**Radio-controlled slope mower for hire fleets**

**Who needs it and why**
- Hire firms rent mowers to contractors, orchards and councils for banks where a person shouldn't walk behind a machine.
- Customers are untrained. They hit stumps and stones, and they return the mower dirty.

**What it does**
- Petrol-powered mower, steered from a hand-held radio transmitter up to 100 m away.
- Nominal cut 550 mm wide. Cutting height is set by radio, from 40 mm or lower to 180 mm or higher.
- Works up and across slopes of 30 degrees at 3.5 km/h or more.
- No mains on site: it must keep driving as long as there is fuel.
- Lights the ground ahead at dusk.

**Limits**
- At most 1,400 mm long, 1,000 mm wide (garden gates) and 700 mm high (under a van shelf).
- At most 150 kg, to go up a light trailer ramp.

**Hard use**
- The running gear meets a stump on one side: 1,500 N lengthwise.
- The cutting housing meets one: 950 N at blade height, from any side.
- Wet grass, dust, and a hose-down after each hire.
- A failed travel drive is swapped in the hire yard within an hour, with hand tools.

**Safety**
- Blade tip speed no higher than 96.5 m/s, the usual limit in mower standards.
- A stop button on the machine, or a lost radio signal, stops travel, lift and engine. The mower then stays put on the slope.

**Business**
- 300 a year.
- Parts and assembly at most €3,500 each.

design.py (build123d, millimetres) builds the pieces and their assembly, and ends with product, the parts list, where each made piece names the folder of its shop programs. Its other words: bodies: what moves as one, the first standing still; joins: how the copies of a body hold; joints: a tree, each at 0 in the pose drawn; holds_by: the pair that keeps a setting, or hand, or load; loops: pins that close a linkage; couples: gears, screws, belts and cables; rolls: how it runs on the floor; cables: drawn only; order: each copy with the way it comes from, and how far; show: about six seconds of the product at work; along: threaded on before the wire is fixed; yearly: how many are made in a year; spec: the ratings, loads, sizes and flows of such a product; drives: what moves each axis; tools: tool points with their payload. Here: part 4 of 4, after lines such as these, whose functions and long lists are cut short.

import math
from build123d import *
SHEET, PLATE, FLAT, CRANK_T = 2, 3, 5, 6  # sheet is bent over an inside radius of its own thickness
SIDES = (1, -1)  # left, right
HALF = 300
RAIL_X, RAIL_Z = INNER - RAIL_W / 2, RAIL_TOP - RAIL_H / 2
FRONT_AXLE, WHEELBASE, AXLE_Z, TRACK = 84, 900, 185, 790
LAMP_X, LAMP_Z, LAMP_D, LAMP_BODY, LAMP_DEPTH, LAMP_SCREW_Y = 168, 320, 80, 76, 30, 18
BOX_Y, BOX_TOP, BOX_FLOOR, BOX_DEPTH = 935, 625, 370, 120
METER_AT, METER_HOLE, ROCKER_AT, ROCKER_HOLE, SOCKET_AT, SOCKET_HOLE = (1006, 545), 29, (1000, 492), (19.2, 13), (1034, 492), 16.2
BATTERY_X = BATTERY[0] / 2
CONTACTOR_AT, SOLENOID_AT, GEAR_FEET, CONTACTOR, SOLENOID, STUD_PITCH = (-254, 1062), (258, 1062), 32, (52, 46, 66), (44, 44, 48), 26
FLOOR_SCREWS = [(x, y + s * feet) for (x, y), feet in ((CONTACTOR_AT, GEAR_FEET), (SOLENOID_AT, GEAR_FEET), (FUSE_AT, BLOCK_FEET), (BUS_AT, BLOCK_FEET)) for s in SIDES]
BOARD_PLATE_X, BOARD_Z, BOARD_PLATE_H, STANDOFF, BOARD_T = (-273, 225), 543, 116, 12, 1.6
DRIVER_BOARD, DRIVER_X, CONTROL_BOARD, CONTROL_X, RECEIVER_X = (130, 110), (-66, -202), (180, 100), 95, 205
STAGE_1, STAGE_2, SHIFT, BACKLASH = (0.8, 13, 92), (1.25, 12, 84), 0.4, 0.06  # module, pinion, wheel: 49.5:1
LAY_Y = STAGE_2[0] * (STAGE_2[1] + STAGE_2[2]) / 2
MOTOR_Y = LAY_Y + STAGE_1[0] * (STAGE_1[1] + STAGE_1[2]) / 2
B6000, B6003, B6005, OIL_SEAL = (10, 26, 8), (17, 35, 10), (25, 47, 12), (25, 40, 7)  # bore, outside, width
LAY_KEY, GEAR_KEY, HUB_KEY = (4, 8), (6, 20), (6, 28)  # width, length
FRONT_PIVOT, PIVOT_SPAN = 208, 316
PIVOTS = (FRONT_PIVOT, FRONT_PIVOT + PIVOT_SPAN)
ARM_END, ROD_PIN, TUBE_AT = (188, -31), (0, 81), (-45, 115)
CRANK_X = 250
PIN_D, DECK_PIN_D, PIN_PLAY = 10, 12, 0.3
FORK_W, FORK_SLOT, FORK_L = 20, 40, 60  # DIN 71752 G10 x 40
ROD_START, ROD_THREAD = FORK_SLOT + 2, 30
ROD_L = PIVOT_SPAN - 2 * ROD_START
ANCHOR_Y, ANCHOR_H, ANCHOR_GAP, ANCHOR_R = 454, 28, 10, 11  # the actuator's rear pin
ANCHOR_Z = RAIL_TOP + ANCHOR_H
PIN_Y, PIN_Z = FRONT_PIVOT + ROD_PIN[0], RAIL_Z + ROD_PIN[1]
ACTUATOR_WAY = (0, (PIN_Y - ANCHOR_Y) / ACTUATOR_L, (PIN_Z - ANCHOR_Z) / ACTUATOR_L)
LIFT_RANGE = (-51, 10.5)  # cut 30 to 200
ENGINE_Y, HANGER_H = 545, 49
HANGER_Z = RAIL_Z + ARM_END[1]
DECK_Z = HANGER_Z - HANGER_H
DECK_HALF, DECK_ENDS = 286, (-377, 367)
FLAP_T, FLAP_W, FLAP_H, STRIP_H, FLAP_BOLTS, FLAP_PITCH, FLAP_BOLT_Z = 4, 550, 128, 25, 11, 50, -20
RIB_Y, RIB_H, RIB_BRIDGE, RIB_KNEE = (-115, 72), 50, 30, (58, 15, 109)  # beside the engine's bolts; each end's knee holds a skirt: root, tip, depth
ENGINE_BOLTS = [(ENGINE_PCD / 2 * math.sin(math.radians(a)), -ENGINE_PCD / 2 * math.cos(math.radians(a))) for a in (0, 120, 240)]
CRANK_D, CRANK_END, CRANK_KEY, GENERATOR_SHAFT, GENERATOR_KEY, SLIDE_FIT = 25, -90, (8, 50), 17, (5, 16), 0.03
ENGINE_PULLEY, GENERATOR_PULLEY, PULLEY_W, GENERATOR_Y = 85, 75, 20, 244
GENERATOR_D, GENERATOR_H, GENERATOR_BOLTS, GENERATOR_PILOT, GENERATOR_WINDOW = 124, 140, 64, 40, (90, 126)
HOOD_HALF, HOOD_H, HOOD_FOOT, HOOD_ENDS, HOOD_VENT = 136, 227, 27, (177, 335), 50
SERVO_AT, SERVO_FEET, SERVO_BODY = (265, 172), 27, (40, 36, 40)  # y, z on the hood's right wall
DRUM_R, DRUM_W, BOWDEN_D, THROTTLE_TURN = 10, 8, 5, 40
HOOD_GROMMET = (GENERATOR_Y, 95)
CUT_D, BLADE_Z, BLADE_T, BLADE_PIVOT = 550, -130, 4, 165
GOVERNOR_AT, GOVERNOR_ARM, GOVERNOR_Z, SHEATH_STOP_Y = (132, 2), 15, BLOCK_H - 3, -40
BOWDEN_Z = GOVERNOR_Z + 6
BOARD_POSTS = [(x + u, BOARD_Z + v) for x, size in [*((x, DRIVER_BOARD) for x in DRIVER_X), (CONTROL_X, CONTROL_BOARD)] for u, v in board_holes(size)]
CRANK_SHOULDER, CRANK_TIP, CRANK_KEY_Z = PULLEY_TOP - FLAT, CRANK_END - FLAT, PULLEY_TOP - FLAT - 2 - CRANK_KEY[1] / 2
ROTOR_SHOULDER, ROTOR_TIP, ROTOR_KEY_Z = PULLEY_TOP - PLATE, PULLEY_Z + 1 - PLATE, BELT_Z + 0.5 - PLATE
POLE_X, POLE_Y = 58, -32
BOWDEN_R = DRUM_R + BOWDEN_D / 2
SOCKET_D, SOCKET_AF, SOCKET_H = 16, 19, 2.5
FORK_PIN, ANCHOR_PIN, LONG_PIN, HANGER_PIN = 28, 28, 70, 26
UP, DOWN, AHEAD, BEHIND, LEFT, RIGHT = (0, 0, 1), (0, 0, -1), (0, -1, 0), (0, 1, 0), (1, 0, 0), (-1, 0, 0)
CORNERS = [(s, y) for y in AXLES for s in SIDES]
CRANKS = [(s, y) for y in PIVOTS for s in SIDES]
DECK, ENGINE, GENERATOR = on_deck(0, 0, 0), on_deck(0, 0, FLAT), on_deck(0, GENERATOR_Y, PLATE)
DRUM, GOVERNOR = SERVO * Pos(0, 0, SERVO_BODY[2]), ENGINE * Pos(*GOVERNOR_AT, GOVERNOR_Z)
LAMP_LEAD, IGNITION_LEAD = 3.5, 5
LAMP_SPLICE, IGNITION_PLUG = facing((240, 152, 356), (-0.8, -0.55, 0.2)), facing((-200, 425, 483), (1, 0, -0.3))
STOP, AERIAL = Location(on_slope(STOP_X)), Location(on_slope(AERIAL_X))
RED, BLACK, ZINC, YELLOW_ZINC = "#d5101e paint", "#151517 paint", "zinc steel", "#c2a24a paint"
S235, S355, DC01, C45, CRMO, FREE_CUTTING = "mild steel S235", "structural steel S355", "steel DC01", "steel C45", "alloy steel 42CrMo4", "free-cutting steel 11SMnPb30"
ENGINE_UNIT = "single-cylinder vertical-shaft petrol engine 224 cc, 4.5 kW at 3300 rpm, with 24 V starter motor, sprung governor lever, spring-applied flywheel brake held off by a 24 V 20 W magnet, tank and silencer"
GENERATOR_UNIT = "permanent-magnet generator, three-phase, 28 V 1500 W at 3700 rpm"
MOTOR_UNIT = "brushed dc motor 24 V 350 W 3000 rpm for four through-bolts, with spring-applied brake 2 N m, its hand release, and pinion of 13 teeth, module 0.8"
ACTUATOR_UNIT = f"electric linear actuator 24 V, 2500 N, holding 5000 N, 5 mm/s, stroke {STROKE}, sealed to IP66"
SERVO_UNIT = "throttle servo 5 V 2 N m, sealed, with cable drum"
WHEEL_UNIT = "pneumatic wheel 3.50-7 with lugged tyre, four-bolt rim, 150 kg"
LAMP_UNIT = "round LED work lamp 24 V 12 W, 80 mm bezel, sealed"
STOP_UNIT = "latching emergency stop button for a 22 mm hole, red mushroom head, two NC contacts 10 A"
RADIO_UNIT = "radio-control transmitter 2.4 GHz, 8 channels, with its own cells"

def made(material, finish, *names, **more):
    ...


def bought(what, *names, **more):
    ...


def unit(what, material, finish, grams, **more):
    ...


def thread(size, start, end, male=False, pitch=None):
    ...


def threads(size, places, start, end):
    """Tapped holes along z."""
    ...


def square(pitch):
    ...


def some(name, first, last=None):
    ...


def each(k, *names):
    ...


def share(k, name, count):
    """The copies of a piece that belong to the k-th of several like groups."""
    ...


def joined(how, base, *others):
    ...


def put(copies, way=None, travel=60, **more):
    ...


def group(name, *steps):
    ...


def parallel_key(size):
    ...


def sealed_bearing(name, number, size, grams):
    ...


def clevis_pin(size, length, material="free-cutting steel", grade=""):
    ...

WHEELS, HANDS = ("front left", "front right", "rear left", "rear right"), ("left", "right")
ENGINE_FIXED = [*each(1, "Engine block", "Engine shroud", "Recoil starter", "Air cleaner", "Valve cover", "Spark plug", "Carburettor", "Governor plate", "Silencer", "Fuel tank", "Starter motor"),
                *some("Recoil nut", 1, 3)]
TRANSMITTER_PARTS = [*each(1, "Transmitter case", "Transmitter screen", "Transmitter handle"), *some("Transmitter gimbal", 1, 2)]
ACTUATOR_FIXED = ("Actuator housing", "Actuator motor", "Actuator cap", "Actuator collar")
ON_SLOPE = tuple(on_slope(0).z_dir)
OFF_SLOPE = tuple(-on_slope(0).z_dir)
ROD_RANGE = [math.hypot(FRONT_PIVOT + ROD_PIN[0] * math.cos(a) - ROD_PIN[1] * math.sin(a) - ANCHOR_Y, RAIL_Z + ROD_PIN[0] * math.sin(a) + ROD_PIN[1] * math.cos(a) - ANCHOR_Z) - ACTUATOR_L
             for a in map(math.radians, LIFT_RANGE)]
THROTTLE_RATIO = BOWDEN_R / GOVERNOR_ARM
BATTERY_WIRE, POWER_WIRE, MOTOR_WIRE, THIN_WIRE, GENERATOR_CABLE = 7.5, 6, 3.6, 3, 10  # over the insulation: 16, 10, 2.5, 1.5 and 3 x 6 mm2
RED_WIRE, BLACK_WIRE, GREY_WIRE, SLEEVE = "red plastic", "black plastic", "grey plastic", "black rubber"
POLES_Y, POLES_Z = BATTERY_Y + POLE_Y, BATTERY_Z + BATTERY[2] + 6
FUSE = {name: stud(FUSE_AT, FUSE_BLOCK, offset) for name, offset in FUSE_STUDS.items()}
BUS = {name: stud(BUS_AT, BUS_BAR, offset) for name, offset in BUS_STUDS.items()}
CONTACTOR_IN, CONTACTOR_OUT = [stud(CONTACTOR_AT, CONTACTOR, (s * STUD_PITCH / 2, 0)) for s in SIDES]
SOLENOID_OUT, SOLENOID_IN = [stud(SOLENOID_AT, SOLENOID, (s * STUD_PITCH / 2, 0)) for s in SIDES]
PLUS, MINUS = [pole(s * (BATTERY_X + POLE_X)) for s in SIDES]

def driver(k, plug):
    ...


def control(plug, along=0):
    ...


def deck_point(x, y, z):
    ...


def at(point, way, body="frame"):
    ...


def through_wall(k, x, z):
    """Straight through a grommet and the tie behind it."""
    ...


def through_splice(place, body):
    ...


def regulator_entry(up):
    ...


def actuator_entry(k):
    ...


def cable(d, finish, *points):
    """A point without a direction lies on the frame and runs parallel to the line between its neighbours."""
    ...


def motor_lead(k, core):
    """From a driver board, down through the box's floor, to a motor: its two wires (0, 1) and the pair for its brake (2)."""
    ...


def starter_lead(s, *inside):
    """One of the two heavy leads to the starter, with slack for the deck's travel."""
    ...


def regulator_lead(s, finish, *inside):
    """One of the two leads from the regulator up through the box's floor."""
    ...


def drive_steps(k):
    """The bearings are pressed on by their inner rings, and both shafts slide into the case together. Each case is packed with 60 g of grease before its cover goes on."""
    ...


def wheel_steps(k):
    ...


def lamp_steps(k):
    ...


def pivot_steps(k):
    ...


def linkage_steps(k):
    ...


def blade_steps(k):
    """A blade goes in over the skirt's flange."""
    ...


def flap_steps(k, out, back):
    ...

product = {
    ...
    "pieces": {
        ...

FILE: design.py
        **made(DC01, RED, "Box wall", "Battery tray", "Lid ledge", "Lid"),
        **made(DC01, BLACK, "Switch panel", "Lamp bracket", "Battery strap", "Belt guard", "Hood", "Hood back"),
        **made(S235, BLACK, "Front crank", "Rear crank", "Outer arm", "Deck pan", "Deck lug", "Deck rib", "Engine plate", "Tension lug", "Clamp strip", "Generator bracket"),
        **made(S355, BLACK, "Cross tube"), **made(S355, "blackened steel", "Blade carrier"),
        **made("wear steel 450 HB", "blackened steel", "Blade", "Clamp washer", "Pulley washer"),
        **made("aluminium 5052-H32", "aluminium", "Board plate", "Heat block"),
        **made("FR4", "green plastic", "Driver board", "Control board"),
        **made("rubber EPDM", "black rubber", "Flap"),
        **made("foam", "black rubber", "Lid gasket"),  # closed-cell EPDM sponge, self-adhesive
        **made("rubber NBR", "black rubber", "Case gasket"),
        **made("aluminium A356", "aluminium", "Gear case", "Gear cover"),
        **made("case-hardening steel 16MnCr5", "bright steel", "Layshaft", "First wheel", "Final wheel", "Blade bush"),
        **made(CRMO, "bright steel", "Output shaft"),  # the bar is bought quenched and tempered to 32 HRC
        **made(C45, ZINC, "Wheel hub"),
        **made(C45, "blackened steel", "Engine pulley", "Generator pulley", "Blade adapter"),
        **made(FREE_CUTTING, ZINC, "Pivot sleeve"),
        **made(FREE_CUTTING, ZINC, "Tie rod", threads=[thread(PIN_D, (0, 0, z), (0, 0, z + s * ROD_THREAD), male=True) for z, s in ((0, 1), (ROD_L, -1))]),

        "Engine block": unit(ENGINE_UNIT, "aluminium", "#2a2a2c paint", 6200, threads=threads(8, ENGINE_BOLTS, 0, 22)),
        "Crankshaft": unit(ENGINE_UNIT, "steel", "bright steel", 2000, threads=threads(10, [(0, 0)], CRANK_TIP, CRANK_TIP + 28)),
        "Engine fan": unit(ENGINE_UNIT, "cast iron", "#0c0c0c paint", 2200),
        "Engine shroud": unit(ENGINE_UNIT, "PA6", "#262628 plastic", 550),
        "Recoil starter": unit(ENGINE_UNIT, "steel", BLACK, 600),
        "Recoil nut": unit(ENGINE_UNIT, "steel", ZINC, 4),
        "Air cleaner": unit(ENGINE_UNIT, "PA6", "#262628 plastic", 350),
        "Valve cover": unit(ENGINE_UNIT, "steel", ZINC, 160),
        "Spark plug": unit(ENGINE_UNIT, "steel", "black rubber", 60),
        "Carburettor": unit(ENGINE_UNIT, "aluminium", "aluminium", 300),
        "Governor plate": unit(ENGINE_UNIT, "steel", ZINC, 80),
        "Governor lever": unit(ENGINE_UNIT, "steel", ZINC, 8),
        "Silencer": unit(ENGINE_UNIT, "steel", BLACK, 950),
        "Fuel tank": unit(ENGINE_UNIT, "HDPE", "black plastic", 350),
        "Starter motor": unit(ENGINE_UNIT, "steel", BLACK, 1100),
        "Generator": unit(GENERATOR_UNIT, "aluminium", "aluminium", 2900, threads=threads(6, square(GENERATOR_BOLTS), 0, 14)),
        "Generator rotor": unit(GENERATOR_UNIT, "steel", "bright steel", 1500, threads=threads(8, [(0, 0)], ROTOR_TIP, ROTOR_TIP + 18)),
        "V-belt": unit("cogged V-belt AX 28, 13 x 8, inside length 710", "rubber", "black rubber", 78),
        "Motor can": unit(MOTOR_UNIT, "steel", BLACK, 1100),
        "Motor end shield": unit(MOTOR_UNIT, "aluminium", ZINC, 180),
        "Motor brake": unit(MOTOR_UNIT, "steel", ZINC, 350),
        "Motor armature": unit(MOTOR_UNIT, "steel", "bright steel", 900),
        "Actuator housing": unit(ACTUATOR_UNIT, "aluminium", "aluminium", 450),
        "Actuator motor": unit(ACTUATOR_UNIT, "steel", "#2c2e30 paint", 260),
        "Actuator cap": unit(ACTUATOR_UNIT, "zinc", ZINC, 25),
        "Actuator collar": unit(ACTUATOR_UNIT, "PA6", "black plastic", 6),
        "Actuator rod": unit(ACTUATOR_UNIT, "stainless steel", "chrome", 210),
        "Tyre": unit(WHEEL_UNIT, "rubber", "#232325 rubber", 2000),
        "Rim": unit(WHEEL_UNIT, "steel", "#8d9094 paint", 950),
        "Lamp housing": unit(LAMP_UNIT, "aluminium", BLACK, 130, threads=threads(6, [(0, 0)], -LAMP_DEPTH, 12 - LAMP_DEPTH)),
        "Lamp reflector": unit(LAMP_UNIT, "aluminium", "chrome", 20),
        "Lamp lens": unit(LAMP_UNIT, "PC", "clear", 15),
        "Battery": unit("sealed lead-acid battery 12 V 12 Ah, deep-cycle, 151 x 98 x 95, M5 terminals", "ABS", "#303032 plastic", 3500),
        "Contactor": unit("dc contactor 150 A, 24 V coil", "PA6", "black plastic", 380),
        "Start solenoid": unit("starter solenoid 100 A, 24 V coil", "PA6", "black plastic", 160),
        "Fuse holder": unit("five-way bolt-down fuse block 200 A on a common bar, with 32 V fuses of 20, 10, 70, 125 and 70 A", "PA6", "black plastic", 190),
        "Bus bar": unit("bus bar 200 A with six studs, on an insulating base", "PA6", "black plastic", 110),
        "Regulator": unit("three-phase rectifier and regulator 28 V 55 A, potted in a finned case, for outside mounting", "aluminium", "aluminium", 900),
        "Throttle servo": unit(SERVO_UNIT, "PA6", "black plastic", 90),
        "Servo drum": unit(SERVO_UNIT, "aluminium", "aluminium", 8),
        "Charge socket": unit("two-pole panel socket GX16, 7 A, with rubber cap", "zinc", "black rubber", 12, threads=[thread(SOCKET_D, (0, 0, -14), (0, 0, -0.5), male=True, pitch=1)]),
        "Socket nut": unit("hex lock nut M16x1, 19 across flats, 2.5 high", "brass", "nickel", 2.6, threads=[thread(SOCKET_D, (0, 0, 0), (0, 0, SOCKET_H), pitch=1)]),
        "Gap pad": unit("insulating silicone gap pad 1.5 mm, 3 W/mK, self-adhesive", "rubber", "grey plastic", 10),
        "Lamp splice": unit("insulated crimp splice, red", "PA6", "red plastic", 1),
        "Ignition plug": unit("insulated three-pole round connector, white, for ignition and flywheel brake", "PA6", "white plastic", 2),
        "Receiver": unit("radio receiver 2.4 GHz, 8 channels, 5 V, with fail-safe", "ABS", "black plastic", 15),
        "Aerial": unit("stub aerial 2.4 GHz with M6 stud", "brass", "black rubber", 12, threads=[thread(6, (0, 0, 0), (0, 0, -12), male=True)]),
        "Voltmeter": unit("round snap-in panel voltmeter 8 to 48 V, for a 29 mm hole", "ABS", "black plastic", 18),
        "Main switch": unit("sealed snap-in rocker switch 24 V 16 A, for a 19.2 x 13 hole", "PA6", "black plastic", 5),
        "Stop button body": unit(STOP_UNIT, "PA6", "black plastic", 14, threads=[thread(22, (0, 0, -13), (0, 0, -0.5), male=True, pitch=1.5)]),
        "Stop button head": unit(STOP_UNIT, "PA6", "red plastic", 14),
        "Stop button nut": unit(STOP_UNIT, "PA6", "grey plastic", 4, threads=[thread(22, (0, 0, -6), (0, 0, 0), pitch=1.5)]),
        "Stop button contacts": unit(STOP_UNIT, "PA6", "grey plastic", 28),
        "Transmitter case": unit(RADIO_UNIT, "ABS", "#e4e6e8 plastic", 420),
        "Transmitter gimbal": unit(RADIO_UNIT, "ABS", "black plastic", 35),
        "Transmitter screen": unit(RADIO_UNIT, "glass", "#6d7668 plastic", 8),
        "Transmitter handle": unit(RADIO_UNIT, "steel", "chrome", 8),

        **sealed_bearing("Layshaft bearing", 6000, B6000, 19), **sealed_bearing("Case bearing", 6003, B6003, 39), **sealed_bearing("Nose bearing", 6005, B6005, 79),
        "Oil seal": unit("rotary shaft seal 25 x 40 x 7, type A, nbr", "rubber", "black rubber", 11.8),
        "Layshaft key": parallel_key(LAY_KEY), "Gear key": parallel_key(GEAR_KEY), "Hub key": parallel_key(HUB_KEY),
        "Crank key": parallel_key(CRANK_KEY), "Generator key": parallel_key(GENERATOR_KEY),
        "Bush": unit("flanged plain bush 12 x 14 x 7, flange 20, plastic", "filled pa6 with solid lubricant", "dark grey plastic", 0.7),
        "Long pin": clevis_pin(PIN_D, LONG_PIN, CRMO, "42CrMo4 quenched and tempered to 32 HRC, "), "Fork pin": clevis_pin(PIN_D, FORK_PIN), "Anchor pin": clevis_pin(PIN_D, ANCHOR_PIN), "Hanger pin": clevis_pin(DECK_PIN_D, HANGER_PIN),
        "Small clip": unit("R-clip 2 mm, for 8 to 10 mm pin, DIN11024, zinc-plated", "spring steel", ZINC, 2.3, flexible=True),
        "Large clip": unit("R-clip 2.5 mm, for 9 to 13 mm pin, DIN11024, zinc-plated", "spring steel", ZINC, 4, flexible=True),
        "Fork": unit("fork end DIN 71752 G10 x 40, yellow zinc", "free-cutting steel", YELLOW_ZINC, 115, threads=threads(PIN_D, [(0, 0)], FORK_L, FORK_SLOT)),
        "Tube plug": unit("ribbed soft end plug for tube dia. 22 x 2.5", "TPE", "black plastic", 2),
        "Grommet": unit("rubber grommet for a 20 mm hole, 20 x 15, 2 mm panel", "rubber", "black rubber", 2),
        "Cable clip": unit("self-adhesive cable clip 19 x 9, nylon", "PA6", "black plastic", 1),
        "Blade washer": unit("large or penny washer ISO7093 M10, 30 x 2.5, zinc steel", "mild steel", ZINC, 12),
        "Thrust washer": unit("large or penny washer ISO7093 M8, 24 x 2, zinc steel", "mild steel", ZINC, 6.2),
        "Fork shim": unit("shim ring DIN988 10 x 16 x 1.8, zinc steel", "mild steel", ZINC, 2),
        "Pin washer": unit("shim ring DIN988 10 x 16 x 1, zinc steel", "mild steel", ZINC, 1),
        "Motor seal": {"bought": "ORING 62x2"},
        "Ledge tape": unit("self-adhesive EPDM foam tape 13 x 3", "foam", "black rubber", 1.5),
        "Battery pad": unit("self-adhesive EPDM foam tape 30 x 5", "foam", "black rubber", 8),
        "Tray pad": unit("self-adhesive EPDM foam tape 15 x 5", "foam", "black rubber", 3),
        **{name: unit("cable tie 4.8 mm, nylon", "PA6", "black plastic", 0.5) for name in ("Small tie", "Large tie")},
        **bought("ISO7089 M6", "Guard washer"), **bought("ISO7089 M8", "Pivot washer", "Slide washer"), **bought("ISO7089 M16", "Hub washer"), **bought("ISO2338 5x12", "Dowel"),
        **bought("CLINCH M5", "Box nut", "Hood nut"), **bought("CLINCH M6", "Strap nut", "Lamp nut", "Deck nut", "Plate nut"), **bought("STANDOFF M3x12", "Standoff"),
        # Every screw without a lock nut goes in with medium thread-locker
        **bought("ISO4017 M6x12", "Lamp bolt", "Generator bolt", "Hood bolt", "Strap bolt"), **bought("ISO4017 M6x10", "Guard bolt"), **bought("ISO4017 M6x20", "Flap bolt", finish=YELLOW_ZINC),
        **bought("ISO4017 M8x16", "Wheel bolt", "Carrier bolt"), **bought("ISO4017 M8x20", "Slide bolt", "Pulley bolt"), **bought("ISO4017 M8x25", "Engine bolt"),
        **bought("ISO4017 M6x70", "Tension bolt"), **bought("ISO4017 M8x70", "Pivot bolt", finish=YELLOW_ZINC), **bought("ISO4017 M10x30", "Blade bolt"), **bought("ISO4017 M10x60", "Crank bolt"),
        **bought("ISO4762 M5x80", "Motor screw"), **bought("ISO10642 M5x16", "Cover screw"), **bought("ISO10642 M8x25", "Drive bolt"), **bought("ISO7380 M3x8", "Board screw"),
        **bought("ISO7380 M5x10", "Hood screw", "Floor screw", "Regulator screw", "Panel screw", "Lid screw", finish=ZINC), **bought("ISO7380 M6x10", "Lamp screw", "Plate screw", finish=ZINC),
        **bought("ISO7040 M6", "Flap nut"), **bought("ISO7040 M8", "Pivot nut", "Slide nut"), **bought("ISO7040 M10", "Blade nut"), **bought("ISO7040 M16", "Hub nut"),
        **bought("ISO4035 M10", "Fork nut"), **bought("ISO4032 M6", "Aerial nut", "Tension nut"),
    },
    "bodies": {
        "frame": ["Left side plate-1"],
        **{f"{w} wheel": each(k, "Output shaft", "Gear key", "Final wheel", "Case bearing inner", "Nose bearing inner", "Hub key", "Wheel hub", "Hub washer", "Hub nut", "Rim", "Tyre") + share(k, "Wheel bolt", 4)
           for k, w in enumerate(WHEELS, 1)},
        **{f"{w} layshaft": each(k, "Layshaft", "Layshaft key", "First wheel") + share(k, "Layshaft bearing inner", 2) for k, w in enumerate(WHEELS, 1)},
        **{f"{w} armature": each(k, "Motor armature") for k, w in enumerate(WHEELS, 1)},
        "lift shaft": ["Cross tube-1", *some("Bush", 1, 4), *[copy for k in (1, 2) for copy in each(k, "Front crank", "Outer arm", "Tube plug", "Long pin", "Pin washer", "Small clip")]],
        **{f"{h} rear crank": each(k, "Rear crank") + share(k + 2, "Bush", 2) for k, h in enumerate(HANDS, 1)},
        **{f"{h} tie rod": each(k, "Tie rod", "Fork", "Fork nut", "Fork pin") + each(k + 2, "Fork", "Fork nut", "Pin washer", "Small clip")
           + share(k, "Fork shim", 2) + share(k + 2, "Fork shim", 2) for k, h in enumerate(HANDS, 1)},
        **{f"{h} actuator": each(k, *ACTUATOR_FIXED) for k, h in enumerate(HANDS, 1)},
        **{f"{h} actuator rod": each(k, "Actuator rod") for k, h in enumerate(HANDS, 1)},
        "deck": [*each(1, "Deck pan", "Engine plate", "Tension lug", "Generator bracket", "Generator", "Tension bolt", "V-belt", "Belt guard", "Hood", "Hood back", "Throttle servo", "Ignition plug"), "Grommet-7", "Small tie-3",
                 *some("Deck rib", 1, 2), *some("Deck lug", 1, 8), *some("Deck nut", 1, 8), *some("Flap", 1, 2), *some("Clamp strip", 1, 2), *some("Flap bolt", 1, 2 * FLAP_BOLTS), *some("Flap nut", 1, 2 * FLAP_BOLTS),
                 *some("Engine bolt", 1, 3), *some("Tension nut", 1, 3), *ENGINE_FIXED, *TRANSMITTER_PARTS,
                 *[copy for k in range(1, 5) for copy in each(k, "Hanger pin", "Large clip", "Generator bolt", "Slide washer", "Slide bolt", "Slide nut", "Guard washer", "Guard bolt", "Hood nut", "Hood screw", "Hood bolt")]],
        "cutter": [*each(1, "Crankshaft", "Engine fan", "Crank key", "Engine pulley", "Blade adapter", "Blade carrier", "Clamp washer", "Crank bolt"),
                   *[copy for k in (1, 2) for copy in each(k, "Carrier bolt", "Blade bush", "Blade washer", "Blade bolt", "Blade nut")]],
        **{f"blade {k}": each(k, "Blade") for k in (1, 2)},
        "generator rotor": each(1, "Generator rotor", "Generator key", "Generator pulley", "Pulley washer", "Pulley bolt"),
        "servo drum": ["Servo drum-1"],
        "governor lever": ["Governor lever-1"],
    },
    "joins": [
        *[join for k, plate in enumerate(("Left side plate-1", "Right side plate-1"), 1) for join in joined("weld", plate, f"Rail-{k}", "Front plate-1", "Box wall-1", "Rear plate-1", f"Rear doubler-{k}", f"Lid ledge-{k}")],
        *[join for k, hand in enumerate(("Left", "Right"), 1) for join in joined("weld", f"{hand} doubler-1", f"{hand} side plate-1", f"Rail-{k}", "Front plate-1")],
        *joined("weld", "Axle beam-1", some("Rear doubler", 1, 2)),
        *[join for k in (1, 2) for join in joined("weld", f"Rail-{k}", "Front plate-1", "Box wall-1", share(k, "Actuator lug", 2), f"Rail bush-{k}", f"Rail bush-{k + 2}")],
        *[join for k in (1, 2) for join in joined("weld", f"Rail cap-{k}", f"Rail-{k}", "Box wall-1")],
        *joined("weld", "Box wall-1", "Rear plate-1", "Battery tray-1"),
        *joined("weld", "Cross tube-1", some("Front crank", 1, 2), some("Outer arm", 1, 2)),
        *joined("weld", "Deck pan-1", some("Deck lug", 1, 8), some("Deck rib", 1, 2), "Engine plate-1", "Tension lug-1"),
        *joined("press", "Box wall-1", some("Box nut", 1, 3), some("Box nut", 7, 14), some("Strap nut", 1, 2)),
        *joined("press", "Rear plate-1", some("Box nut", 4, 6), some("Box nut", 19, 20)), *joined("press", "Left side plate-1", some("Box nut", 15, 18)),
        *joined("press", "Deck pan-1", some("Deck nut", 1, 8)), *joined("press", "Hood-1", some("Hood nut", 1, 4)),
        *joined("press", "Board plate-1", some("Plate nut", 1, 2), some("Standoff", 1, len(BOARD_POSTS))),
        *joined("snap", "Hood-1", "Grommet-7"), *joined("press", "Cross tube-1", some("Tube plug", 1, 2)),
        *[join for k in (1, 2) for join in (*joined("press", f"Lamp bracket-{k}", f"Lamp nut-{k}"), *joined("press", f"Front crank-{k}", share(k, "Bush", 2)),
                                            *joined("press", f"Rear crank-{k}", share(k + 2, "Bush", 2)))],
        *[join for k in range(1, 5) for join in (
            *joined("press", f"Gear case-{k}", share(k, "Dowel", 2)), *joined("press", f"Gear cover-{k}", f"Oil seal-{k}"),
            *joined("press", f"Layshaft-{k}", f"First wheel-{k}", share(k, "Layshaft bearing inner", 2)),
            *joined("press", f"Output shaft-{k}", each(k, "Final wheel", "Case bearing inner", "Nose bearing inner")))],
        *joined("snap", "Box wall-1", some("Grommet", 1, 6)), *joined("snap", "Switch panel-1", "Voltmeter-1", "Main switch-1"),
        *joined("glue", "Board plate-1", "Receiver-1", some("Heat block", 1, 2)), *[[f"Gap pad-{k}", f"Heat block-{k}", "glue"] for k in (1, 2)],  # the blocks with heat-conducting epoxy
        *[join for k in (1, 2) for join in joined("glue", f"Rail-{k}", share(k, "Cable clip", 3))],
        *joined("glue", "Box wall-1", "Lid gasket-1"), *joined("glue", "Rear plate-1", "Lid gasket-2"), *joined("glue", "Battery strap-1", "Battery pad-1"),
        *joined("glue", "Battery tray-1", some("Tray pad", 1, 2)), *[[f"Ledge tape-{k}", f"Lid ledge-{k}", "glue"] for k in (1, 2)],
        ["Transmitter case-1", "Hood-1", "rests"], ["Transmitter case-1", "Starter motor-1", "rests"],  # at work the operator holds it
    ],
    "joints": [
        *[{"name": f"{w} {part}", "type": "hinge", "on": "frame", "moves": f"{w} {part}", "at": [s * HALF, y, AXLE_Z + up], "axis": list(LEFT)}
          for w, (s, y) in zip(WHEELS, CORNERS) for part, up in (("wheel", 0), ("layshaft", LAY_Y), ("armature", MOTOR_Y))],
        {"name": "lift", "type": "hinge", "on": "frame", "moves": "lift shaft", "at": [0, FRONT_PIVOT, RAIL_Z], "axis": list(LEFT), "range": list(LIFT_RANGE)},
        {"name": "deck", "type": "hinge", "on": "lift shaft", "moves": "deck", "at": [0, FRONT_PIVOT + ARM_END[0], HANGER_Z], "axis": list(RIGHT), "range": list(LIFT_RANGE)},
        *[joint for h, s in zip(HANDS, SIDES) for joint in (
            {"name": f"{h} rear crank", "type": "hinge", "on": "frame", "moves": f"{h} rear crank", "at": [s * CRANK_X, PIVOTS[1], RAIL_Z], "axis": list(LEFT), "range": list(LIFT_RANGE)},
            {"name": f"{h} tie rod", "type": "hinge", "on": "lift shaft", "moves": f"{h} tie rod", "at": [s * CRANK_X, PIN_Y, PIN_Z], "axis": list(RIGHT), "range": list(LIFT_RANGE)},
            {"name": f"{h} actuator tilt", "type": "hinge", "on": "frame", "moves": f"{h} actuator", "at": [s * RAIL_X, ANCHOR_Y, ANCHOR_Z], "axis": list(LEFT), "range": [-1, 8]},
            {"name": f"{h} actuator", "type": "slide", "on": f"{h} actuator", "moves": f"{h} actuator rod", "at": [s * RAIL_X, PIN_Y, PIN_Z], "axis": list(ACTUATOR_WAY), "range": ROD_RANGE})],
        {"name": "cutter", "type": "hinge", "on": "deck", "moves": "cutter", "at": [0, ENGINE_Y, DECK_Z], "axis": list(DOWN)},
        *[{"name": f"blade {k}", "type": "hinge", "on": "cutter", "moves": f"blade {k}", "at": [s * BLADE_PIVOT, ENGINE_Y, DECK_Z + BLADE_Z], "axis": list(UP), "holds_by": "load"}  # its speed holds it out
          for k, s in enumerate(SIDES, 1)],
        {"name": "generator", "type": "hinge", "on": "deck", "moves": "generator rotor", "at": [0, ENGINE_Y + GENERATOR_Y, DECK_Z], "axis": list(DOWN)},
        {"name": "throttle", "type": "hinge", "on": "deck", "moves": "servo drum", "at": list(DRUM.position), "axis": list(RIGHT), "range": [0, THROTTLE_TURN]},
        {"name": "governor", "type": "hinge", "on": "deck", "moves": "governor lever", "at": list(GOVERNOR.position), "axis": list(UP), "range": [0, THROTTLE_TURN * THROTTLE_RATIO]},
    ],
    "loops": [loop for h, s in zip(HANDS, SIDES) for loop in (
        {"between": [f"{h} rear crank", "deck"], "at": [s * CRANK_X, PIVOTS[1] + ARM_END[0], HANGER_Z], "axis": list(LEFT)},
        {"between": [f"{h} tie rod", f"{h} rear crank"], "at": [s * CRANK_X, PIN_Y + PIVOT_SPAN, PIN_Z], "axis": list(LEFT)},
        {"between": [f"{h} actuator rod", "lift shaft"], "at": [s * RAIL_X, PIN_Y, PIN_Z], "axis": list(LEFT)})],
    "couples": [
        *[couple for k, w in enumerate(WHEELS, 1) for couple in (
            {"follows": f"{w} layshaft", "drive": f"{w} wheel", "ratio": -STAGE_2[2] / STAGE_2[1], "between": each(k, "Layshaft", "Final wheel")},
            {"follows": f"{w} armature", "drive": f"{w} layshaft", "ratio": -STAGE_1[2] / STAGE_1[1], "between": each(k, "Motor armature", "First wheel")})],
        {"follows": "generator", "drive": "cutter", "between": ["Generator pulley-1", "Engine pulley-1"], "belt": "V-belt-1"},
        {"follows": "governor", "drive": "throttle", "ratio": THROTTLE_RATIO, "cable": True},
    ],
    "drives": [
        *[{"joint": f"{w} wheel", "by": each(k, "Motor can", "Motor armature"), "rated": 47, "peak": 80, "speed": 363, "brake": True} for k, w in enumerate(WHEELS, 1)],
        *[{"joint": f"{h} actuator", "by": each(k, "Actuator housing", "Actuator rod"), "rated": 2500, "peak": 2500, "speed": 5, "brake": True} for k, h in enumerate(HANDS, 1)],
        {"joint": "cutter", "by": ["Engine block-1", "Crankshaft-1"], "rated": 13, "peak": 14, "speed": 3300 * 6, "brake": False},
        {"joint": "throttle", "by": ["Throttle servo-1", "Servo drum-1"], "rated": 1, "peak": 2, "speed": 180, "brake": False},
    ],
    "tools": [{"on": "Blade carrier-1", "at": [0, ENGINE_Y, DECK_Z + BLADE_Z], "payload_kg": 0}],
    "rolls": {"along": list(AHEAD), "wheels": [[f"{w} wheel", f"Tyre-{k}"] for k, w in enumerate(WHEELS, 1)]},
    # Battery, 24 V 12 Ah: one 16 mm2 lead from each pole, to the fuse block and to the bus bar. Every branch has its own fuse there:
    #   Drives, 125 A: through the 150 A contactor to two driver boards. Each feeds the two 350 W motors of one side (18.5 A rated); each motor has a 30 A fuse and a shunt,
    #       whose comparators chop the bridge at 31 A (80 N m). Current and transistor temperature go back to the processor.
    #   Generator, 70 A: 28 V 55 A from the regulator, which gets the three phases.
    #   Starter, 70 A: through the start solenoid to the starter (50 A).
    #   Charge socket, 10 A: for a 24 V charger; it is live with the main switch off.
    #   Control, 20 A: through the board's 15 A fuse and the main switch to the lamps (1 A), the solenoid's coil (2 A) and the stop button.
    # Stop: one contact feeds the run rail (1.4 A): the magnet of the engine's flywheel brake (0.8 A, through the ignition relay), the contactor's coil, the coils of the lift, start and ignition relays, and the drivers' 12 V, without which neither a bridge nor the switch of its two brakes (0.4 A each) conducts.
    #     The other feeds both actuators (3 A each) through a 10 A fuse. So the button alone opens the bridges, closes the brakes, the flywheel's among them, stops the lift and earths the ignition.
    #     The receiver's fail-safe does the same through the processor.
    # Logic, 5 V 2 A: from the control board's converter to its processor, the receiver and the throttle servo.
    # A lead with several cores is drawn as one cable, without its plug or ring terminal
    "cables": [
        cable(BATTERY_WIRE, BLACK_WIRE, *[at((s * (BATTERY_X - POLE_X), POLES_Y, POLES_Z + BATTERY_WIRE / 2), RIGHT) for s in SIDES]),
        cable(BATTERY_WIRE, RED_WIRE, at(PLUS, UP), at((167, 997, 508), LEFT), at((*FUSE["battery"][:2], 470), DOWN), at(FUSE["battery"], DOWN)),
        cable(BATTERY_WIRE, BLACK_WIRE, at(MINUS, UP), at((-169, 995, 510), RIGHT), at((*BUS["battery"][:2], 470), DOWN), at(BUS["battery"], DOWN)),
        cable(BATTERY_WIRE, RED_WIRE, at(FUSE["drives"], UP), (205, 1066, 462), at((130, 1066, 488), RIGHT), at((-120, 1050, 495), RIGHT), at((-210, 1056, 500), RIGHT), at(CONTACTOR_IN, DOWN)),
        *[lead for k, x in enumerate(DRIVER_X) for lead in (
            cable(POWER_WIRE, RED_WIRE, at(CONTACTOR_OUT, UP), (-262, 1050 - 8 * k, 530), (x - 40, 1020, 578), at(driver(k, "plus"), AHEAD)),
            cable(POWER_WIRE, BLACK_WIRE, at(BUS[f"{HANDS[k]} driver"], UP), at((*BUS[f"{HANDS[k]} driver"][:2], 450), UP), *[(-165, 1028, 518), (-95, 1012, 512)] * (k == 0), *[(-215, 1025, 485)] * k, at(driver(k, "minus"), AHEAD)),
            cable(5, GREY_WIRE, at(control(f"{HANDS[k]} driver"), BEHIND), at((-10, 990 + 6 * k, 565), RIGHT), (x + 35, 992 + 6 * k, 535), at(driver(k, "signal"), AHEAD)))],
        regulator_lead(1, RED_WIRE, at((-80, 1096, 412), LEFT), at((130, 1096, 412), LEFT), at((192, 1088, 442), LEFT), at(FUSE["generator"], DOWN)),
        regulator_lead(-1, BLACK_WIRE, at((-150, 1094, 412), RIGHT), at((-183, 1089, 420), RIGHT), at(BUS["generator"], DOWN)),
        *[motor_lead(k, core) for k in range(4) for core in range(3)],
        cable(POWER_WIRE, RED_WIRE, at(FUSE["starter"], UP), at((*FUSE["starter"][:2], 435), UP), at((232.5, 1052, 456), (0.8, 0.6, 0)), at(SOLENOID_IN, DOWN)),
        starter_lead(1, at(SOLENOID_OUT, UP), at((258, 1035, 465), (-0.6, -0.8, 0)), (205, 972, 452), at((175.2, 958, 405), DOWN)),
        starter_lead(-1, at(BUS["starter"], UP), at((*BUS["starter"][:2], 445), UP), at((-150, 1020, 486), LEFT), at((115, 1030, 486), LEFT), (158, 985, 485), at((168.8, 958, 425), DOWN)),
        cable(GENERATOR_CABLE, SLEEVE, regulator_entry(-25), (-125, 1090, 285), (-138, 1000, 325), at((-180, 922, 339), (-0.4, -1, 0.1)), (-228, 872, 372), (-244, 815, 425), (-205, 782, 412),
              *[at(deck_point(x, *HOOD_GROMMET), LEFT, "deck") for x in (-HOOD_HALF - SHEET, 10 - HOOD_HALF, 3 - GENERATOR_D / 2)]),

        cable(5, SLEEVE, at(control("left actuator"), BEHIND), at((110, 1003, 520), LEFT), at((225, 990, 528), LEFT), *through_wall(0, 2.7, 0), (266, 860, 490), (278, 720, 440), (284, 560, 455), actuator_entry(0)),
        *[cable(LAMP_LEAD, SLEEVE, at(control("lamps"), BEHIND), at((110, 995, 513 - 4 * k), LEFT), at((222, 985, 526 + 4 * k), LEFT), *through_wall(0, -2, 4 * k - 2), (260, 875, 488 + 4 * k), (262, 825, 400 + 8 * k),
                (268, 795, 352 - 4 * k), at((279, 745, 352 - 4 * k), AHEAD), at((279, 215, 352 - 4 * k), AHEAD), *way, at((s * LAMP_X - s * 21, LAMP_DEPTH, LAMP_Z), AHEAD))
          for k, (s, way) in enumerate(zip(SIDES, ([(250, 145, 352), (205, 105, 372), (155, 62, 335)], [*through_splice(LAMP_SPLICE, "frame"), (80, 105, 345), (-115, 62, 325)])))],
        cable(5, SLEEVE, at(control("right actuator"), BEHIND), at((0, 972, 492), RIGHT), (-190, 972, 480), (-255, 978, 440), *through_wall(1, -1.2, 2.6),
              (-284, 758, 450), (-318, 570, 470), (-312, 510, 478), actuator_entry(1)),
        cable(IGNITION_LEAD, SLEEVE, at(control("ignition"), BEHIND), at((-10, 972, 486), RIGHT), (-190, 972, 473), (-252, 978, 433), *through_wall(1, -1.2, -2.6),
              (-280, 760, 445), (-345, 590, 470), (-335, 480, 512), (-265, 435, 517), *through_splice(IGNITION_PLUG, "deck"), at(deck_point(-48, -83, 145), (0.5, 0.87, 0), "deck")),
        cable(THIN_WIRE, SLEEVE, at(control("servo"), BEHIND), at((30, 1020, 570), RIGHT), (-190, 1005, 510), (-255, 985, 450), *through_wall(1, 2.6, 0), (-256, 875, 432), (-238, 848, 490), (-208, 888, 522), (-168, 880, 482),
              at(deck_point(-HOOD_HALF - 24, SERVO_AT[0] + 20, SERVO_AT[1]), AHEAD, "deck")),
        cable(BOWDEN_D, SLEEVE, *[at((DRUM * Pos(u, BOWDEN_R, DRUM_W / 2)).position, AHEAD, body) for u, body in ((0, "servo drum"), (SERVO_BODY[0] / 2, "deck"))],  # the throttle's Bowden cable passes under the cylinder
              *[at(deck_point(*p), None, "deck") for p in ((-183, 155, 170), (-185, 35, 138), (-150, -55, 85), (-72, -108, 38), (0, -126, 28), (82, -118, 40), (124, -88, 112))],
              *[at((ENGINE * Pos(GOVERNOR_AT[0] - GOVERNOR_ARM, y, BOWDEN_Z)).position, BEHIND, body) for y, body in ((SHEATH_STOP_Y - 4, "deck"), (GOVERNOR_AT[1] - 3, "governor lever"))]),

        cable(MOTOR_WIRE, RED_WIRE, at(FUSE["control"], UP), at((*FUSE["control"][:2], 470), UP), (200, 990, 520), at(control("supply", 2.5), AHEAD)),
        cable(MOTOR_WIRE, BLACK_WIRE, at(BUS["thin"], UP), (-200, 1048, 465), at((-130, 1040, 505), LEFT), at((120, 1015, 505), LEFT), at(control("supply", -2.5), AHEAD)),
        cable(THIN_WIRE, RED_WIRE, at(FUSE["charge"], UP), at((*FUSE["charge"][:2], 455), UP), at((HALF + SHEET - 14, SOCKET_AT[0] - 3, SOCKET_AT[1]), LEFT)),
        cable(THIN_WIRE, BLACK_WIRE, at(BUS["thin"], UP), (-204, 1050, 468), at((-130, 1044, 509), LEFT), at((200, 1040, 505), LEFT), at((HALF + SHEET - 14, SOCKET_AT[0] + 3, SOCKET_AT[1]), LEFT)),
        cable(4, GREY_WIRE, at((SOLENOID_AT[0], SOLENOID_AT[1] - SOLENOID[1] / 2, 408), AHEAD), at((256, 1015, 450), UP), at((190, 1012, 520), RIGHT), at((75, 1000, 515), RIGHT), at(control("solenoid"), AHEAD)),
        *[cable(MOTOR_WIRE, RED_WIRE, at((HALF + SHEET - 17, ROCKER_AT[0] + 3.5 * s, ROCKER_AT[1]), RIGHT), at((190, 995 + 3.5 * s, 512), RIGHT), at(control("switch", 2.5 * s), AHEAD)) for s in SIDES],
        cable(4, GREY_WIRE, at((HALF + SHEET - 26, *METER_AT), RIGHT), at((185, 990, 585), RIGHT), at(control("meter"), AHEAD)),
        cable(6, GREY_WIRE, at(tuple(STOP.position + Vector(OFF_SLOPE) * 47 + Vector(5, 0, 0)), OFF_SLOPE), at((-166, 1046, 472), UP), at((-120, 1058, 506), LEFT), at((50, 1030, 500), LEFT), (115, 1005, 500),
              at(control("stop"), AHEAD)),
        cable(4, GREY_WIRE, at((CONTACTOR_AT[0], CONTACTOR_AT[1] - CONTACTOR[1] / 2, 415), AHEAD), at((-248, 1012, 455), UP), at((-190, 1008, 526), LEFT), at((70, 1008, 522), LEFT), at(control("contactor"), AHEAD)),
        cable(THIN_WIRE, GREY_WIRE, at((RECEIVER_X, BOX_Y + SHEET + PLATE + 14, BOARD_Z + 15), BEHIND), at((170, 978, 580), RIGHT), at(control("receiver"), AHEAD)),
        cable(2, BLACK_WIRE, at(tuple(AERIAL.position + Vector(OFF_SLOPE) * 12), OFF_SLOPE), at((110, 1085, 490), UP), (170, 1035, 535), at((RECEIVER_X, BOX_Y + SHEET + PLATE + 14, BOARD_Z - 15), AHEAD)),
    ],
    "order": [
        group("wall", put("Box wall-1"), put(some("Box nut", 1, 3), UP, 20), put(some("Box nut", 7, 14) + some("Strap nut", 1, 2), DOWN, 20)),
        group("rear plate", put("Rear plate-1"), put(some("Box nut", 4, 6), BEHIND, 20), put(some("Box nut", 19, 20), AHEAD, 20)),
        group("left side", put("Left side plate-1"), put(some("Box nut", 15, 18), RIGHT, 20), put(["Left doubler-1", "Rear doubler-1"], RIGHT, 20)),
        *[group(f"rail {k}", put(f"Rail-{k}"), put(f"Rail cap-{k}", BEHIND, 20)) for k in (1, 2)],
        put("Right side plate-1"), put(["Right doubler-1", "Rear doubler-2"], LEFT, 20), put("@wall", LEFT), put("@rear plate", BEHIND), put("Battery tray-1", UP, 300), *[put(f"@rail {k}", UP, 300) for k in (1, 2)], put("Axle beam-1", DOWN),
        put("@left side", LEFT), put("Front plate-1", AHEAD), put(some("Actuator lug", 1, 4) + some("Lid ledge", 1, 2), UP),
        *[put([f"Rail bush-{k}", f"Rail bush-{k + 2}"], (-s, 0, 0), 40) for k, s in enumerate(SIDES, 1)],
        put(some("Grommet", 1, 2), AHEAD, 20), put(some("Grommet", 3, 6), DOWN, 20), put(some("Cable clip", 1, 6), DOWN, 20),
        *[step for k in range(1, 5) for step in drive_steps(k)], *lamp_steps(1), *lamp_steps(2),

        group("lift shaft", put("Cross tube-1"), *[step for k, s in enumerate(SIDES, 1) for step in (
            put(f"Front crank-{k}", (s, 0, 0), 80), put(f"Outer arm-{k}", (s, 0, 0), 30), put(f"Tube plug-{k}", (s, 0, 0), 30), put(share(k, "Bush", 2), (s, 0, 0), 20), put(f"Pivot sleeve-{k}", (s, 0, 0), 30))]),
        put("@lift shaft", UP, 200), *pivot_steps(1), *pivot_steps(2),
        *[step for k, s in enumerate(SIDES, 1) for step in (
            group(f"rear crank {k}", put(f"Rear crank-{k}"), put(share(k + 2, "Bush", 2), (s, 0, 0), 20), put(f"Pivot sleeve-{k + 2}", (s, 0, 0), 30)), put(f"@rear crank {k}", UP, 200), *pivot_steps(k + 2))],

        group("generator", put("Generator bracket-1"), put("Tension bolt-1", AHEAD, 80), *[put(f"Tension nut-{k}", BEHIND, 80) for k in (1, 2, 3)],
              put(each(1, "Generator", "Generator rotor"), UP), put(some("Generator bolt", 1, 4), DOWN), put("Generator key-1", LEFT, 20),
              put("Generator pulley-1", DOWN, 40), put("Pulley washer-1", DOWN, 20), put("Pulley bolt-1", DOWN, 30)),
        group("carrier", put("Blade carrier-1"), put("Blade adapter-1", UP, 20), put(some("Carrier bolt", 1, 2), DOWN, 30), put(some("Blade bush", 1, 2), DOWN, 20)),
        group("hood", put("Hood-1"), put(some("Hood nut", 1, 2), DOWN, 20), put(some("Hood nut", 3, 4), LEFT, 20), put("Grommet-7", RIGHT, 20), put("Small tie-3", in_place="tied"), put("Hood back-1", BEHIND, 40),
              put(some("Hood screw", 1, 2), UP, 20), put(each(1, "Throttle servo", "Servo drum"), RIGHT, 20), put(some("Hood screw", 3, 4), RIGHT, 50)),

        group("deck", put("Deck pan-1"), put(some("Deck nut", 1, 4), UP, 20), put(some("Deck nut", 5, 8), DOWN, 20),
              put([*some("Deck lug", 1, 8), "Engine plate-1", "Tension lug-1"], UP, 20),
              *[put(f"Deck rib-{k}", DOWN, 160, turn={"at": list(deck_point(0, y, 0)), "axis": list(UP), "angle": 25}) for k, y in enumerate(RIB_Y, 1)], *flap_steps(1, AHEAD, BEHIND), *flap_steps(2, BEHIND, AHEAD),
              put([*ENGINE_FIXED, "Crankshaft-1", "Engine fan-1", "Governor lever-1"], UP, 150), put(some("Engine bolt", 1, 3), DOWN, 40),
              put("@generator", UP, 250), put(some("Slide washer", 1, 4), UP, 20), put(some("Slide bolt", 1, 4), UP, 30), put(some("Slide nut", 1, 4), DOWN, 20),
              put("Crank key-1", LEFT, 20), put("Engine pulley-1", DOWN, 80), put("V-belt-1", in_place="wound"),
              put("Belt guard-1", DOWN, 150), put(some("Guard washer", 1, 4), DOWN, 20), put(some("Guard bolt", 1, 4), DOWN, 30), put("@carrier", DOWN, 100), put("Clamp washer-1", DOWN, 20), put("Crank bolt-1", DOWN, 70),
              *blade_steps(1), *blade_steps(2), put("@hood", UP, 250), put(some("Hood bolt", 1, 4), UP, 30)),
        put("@deck", DOWN, 650),
        *[step for k, (s, _) in enumerate(CRANKS, 1) for step in (put(f"Hanger pin-{k}", path=[[s * (HANGER_PIN + 2), 0, 0], [0, 50, 0], [-s * 70, 0, 0], [0, 0, 300]]), put(f"Large clip-{k}", (0, -s, 0), 50))],
        *linkage_steps(1), *linkage_steps(2), *[step for k in range(1, 5) for step in wheel_steps(k)],

        put(each(1, "Contactor", "Start solenoid", "Fuse holder", "Bus bar"), UP, 300), put(some("Floor screw", 1, len(FLOOR_SCREWS)), UP, 300), put("Regulator-1", BEHIND), put(some("Regulator screw", 1, 2), BEHIND),
        put(some("Tray pad", 1, 2), UP, 300), put("Battery-1", UP, 300), put("Battery-2", UP, 300), group("strap", put("Battery strap-1"), put("Battery pad-1", DOWN, 120)), put("@strap", UP, 300), put(some("Strap bolt", 1, 2), UP, 30),
        group("boards", put("Board plate-1"), put(some("Plate nut", 1, 2), BEHIND, 20), put(some("Standoff", 1, len(BOARD_POSTS)), AHEAD, 20),
              put(some("Heat block", 1, 2), BEHIND, 30), put(some("Gap pad", 1, 2), BEHIND, 30),
              put([*some("Driver board", 1, 2), "Control board-1", "Receiver-1"], BEHIND, 30), put(some("Board screw", 1, len(BOARD_POSTS)), BEHIND, 20)),
        put("@boards", BEHIND, 250), put(some("Plate screw", 1, 2), AHEAD, 20),
        group("panel", put("Switch panel-1"), put(each(1, "Voltmeter", "Main switch", "Charge socket"), LEFT, 40), put("Socket nut-1", RIGHT, 30)), put("@panel", LEFT, 40), put(some("Panel screw", 1, 4), LEFT, 20),
        put(some("Small tie", 1, 2) + some("Large tie", 1, 4), in_place="tied"), put(each(1, "Lamp splice", "Ignition plug"), UP),
        put("Lid gasket-1", UP, 20), put("Lid gasket-2", BEHIND, 20), put(some("Ledge tape", 1, 2), (0, 1, 1), 30),
        group("lid", put("Lid-1"), put(each(1, "Stop button body", "Stop button head"), ON_SLOPE, 30), put("Stop button nut-1", OFF_SLOPE, 30), put("Stop button contacts-1", OFF_SLOPE, 20),
              put("Aerial-1", ON_SLOPE, 30), put("Aerial nut-1", OFF_SLOPE, 20)),
        put("@lid", (0, 1, 1), 200), put(some("Lid screw", 1, 3), UP, 20), put(some("Lid screw", 4, 6), BEHIND, 20), put(TRANSMITTER_PARTS, UP, 150),
    ],
    "show": [
        {"move": {"left actuator": ROD_RANGE[0], "throttle": THROTTLE_TURN, "cutter": 540}, "seconds": 2},
        {"move": {"roll": 600, "cutter": 1620}, "seconds": 2.5, "steady": True},
        {"move": {"left actuator": ROD_RANGE[1], "throttle": 0, "cutter": 2160}, "seconds": 2},
    ],
    "spec": {"size": [880, 1270, 625], "grams": 120000, "volts": 24, "watts": 1500,
             "loads": [{"joint": "rear left wheel", "newton_metres": 80}, {"on": "Deck pan-1", "newtons": 500, "way": list(DOWN), "at": [0, ENGINE_Y, DECK_Z]},  # a drive's peak; a bump of 1 g on the deck
                       {"on": "Wheel hub-1", "newtons": 1500, "way": list(BEHIND), "at": [TRACK / 2, FRONT_AXLE, AXLE_Z]},  # a front wheel against a stump
                       {"on": "Deck pan-1", "newtons": 950, "way": list(RIGHT), "at": [DECK_HALF, ENGINE_Y, DECK_Z + BLADE_Z]}]},  # a skirt against one, with all the tyres' grip
}
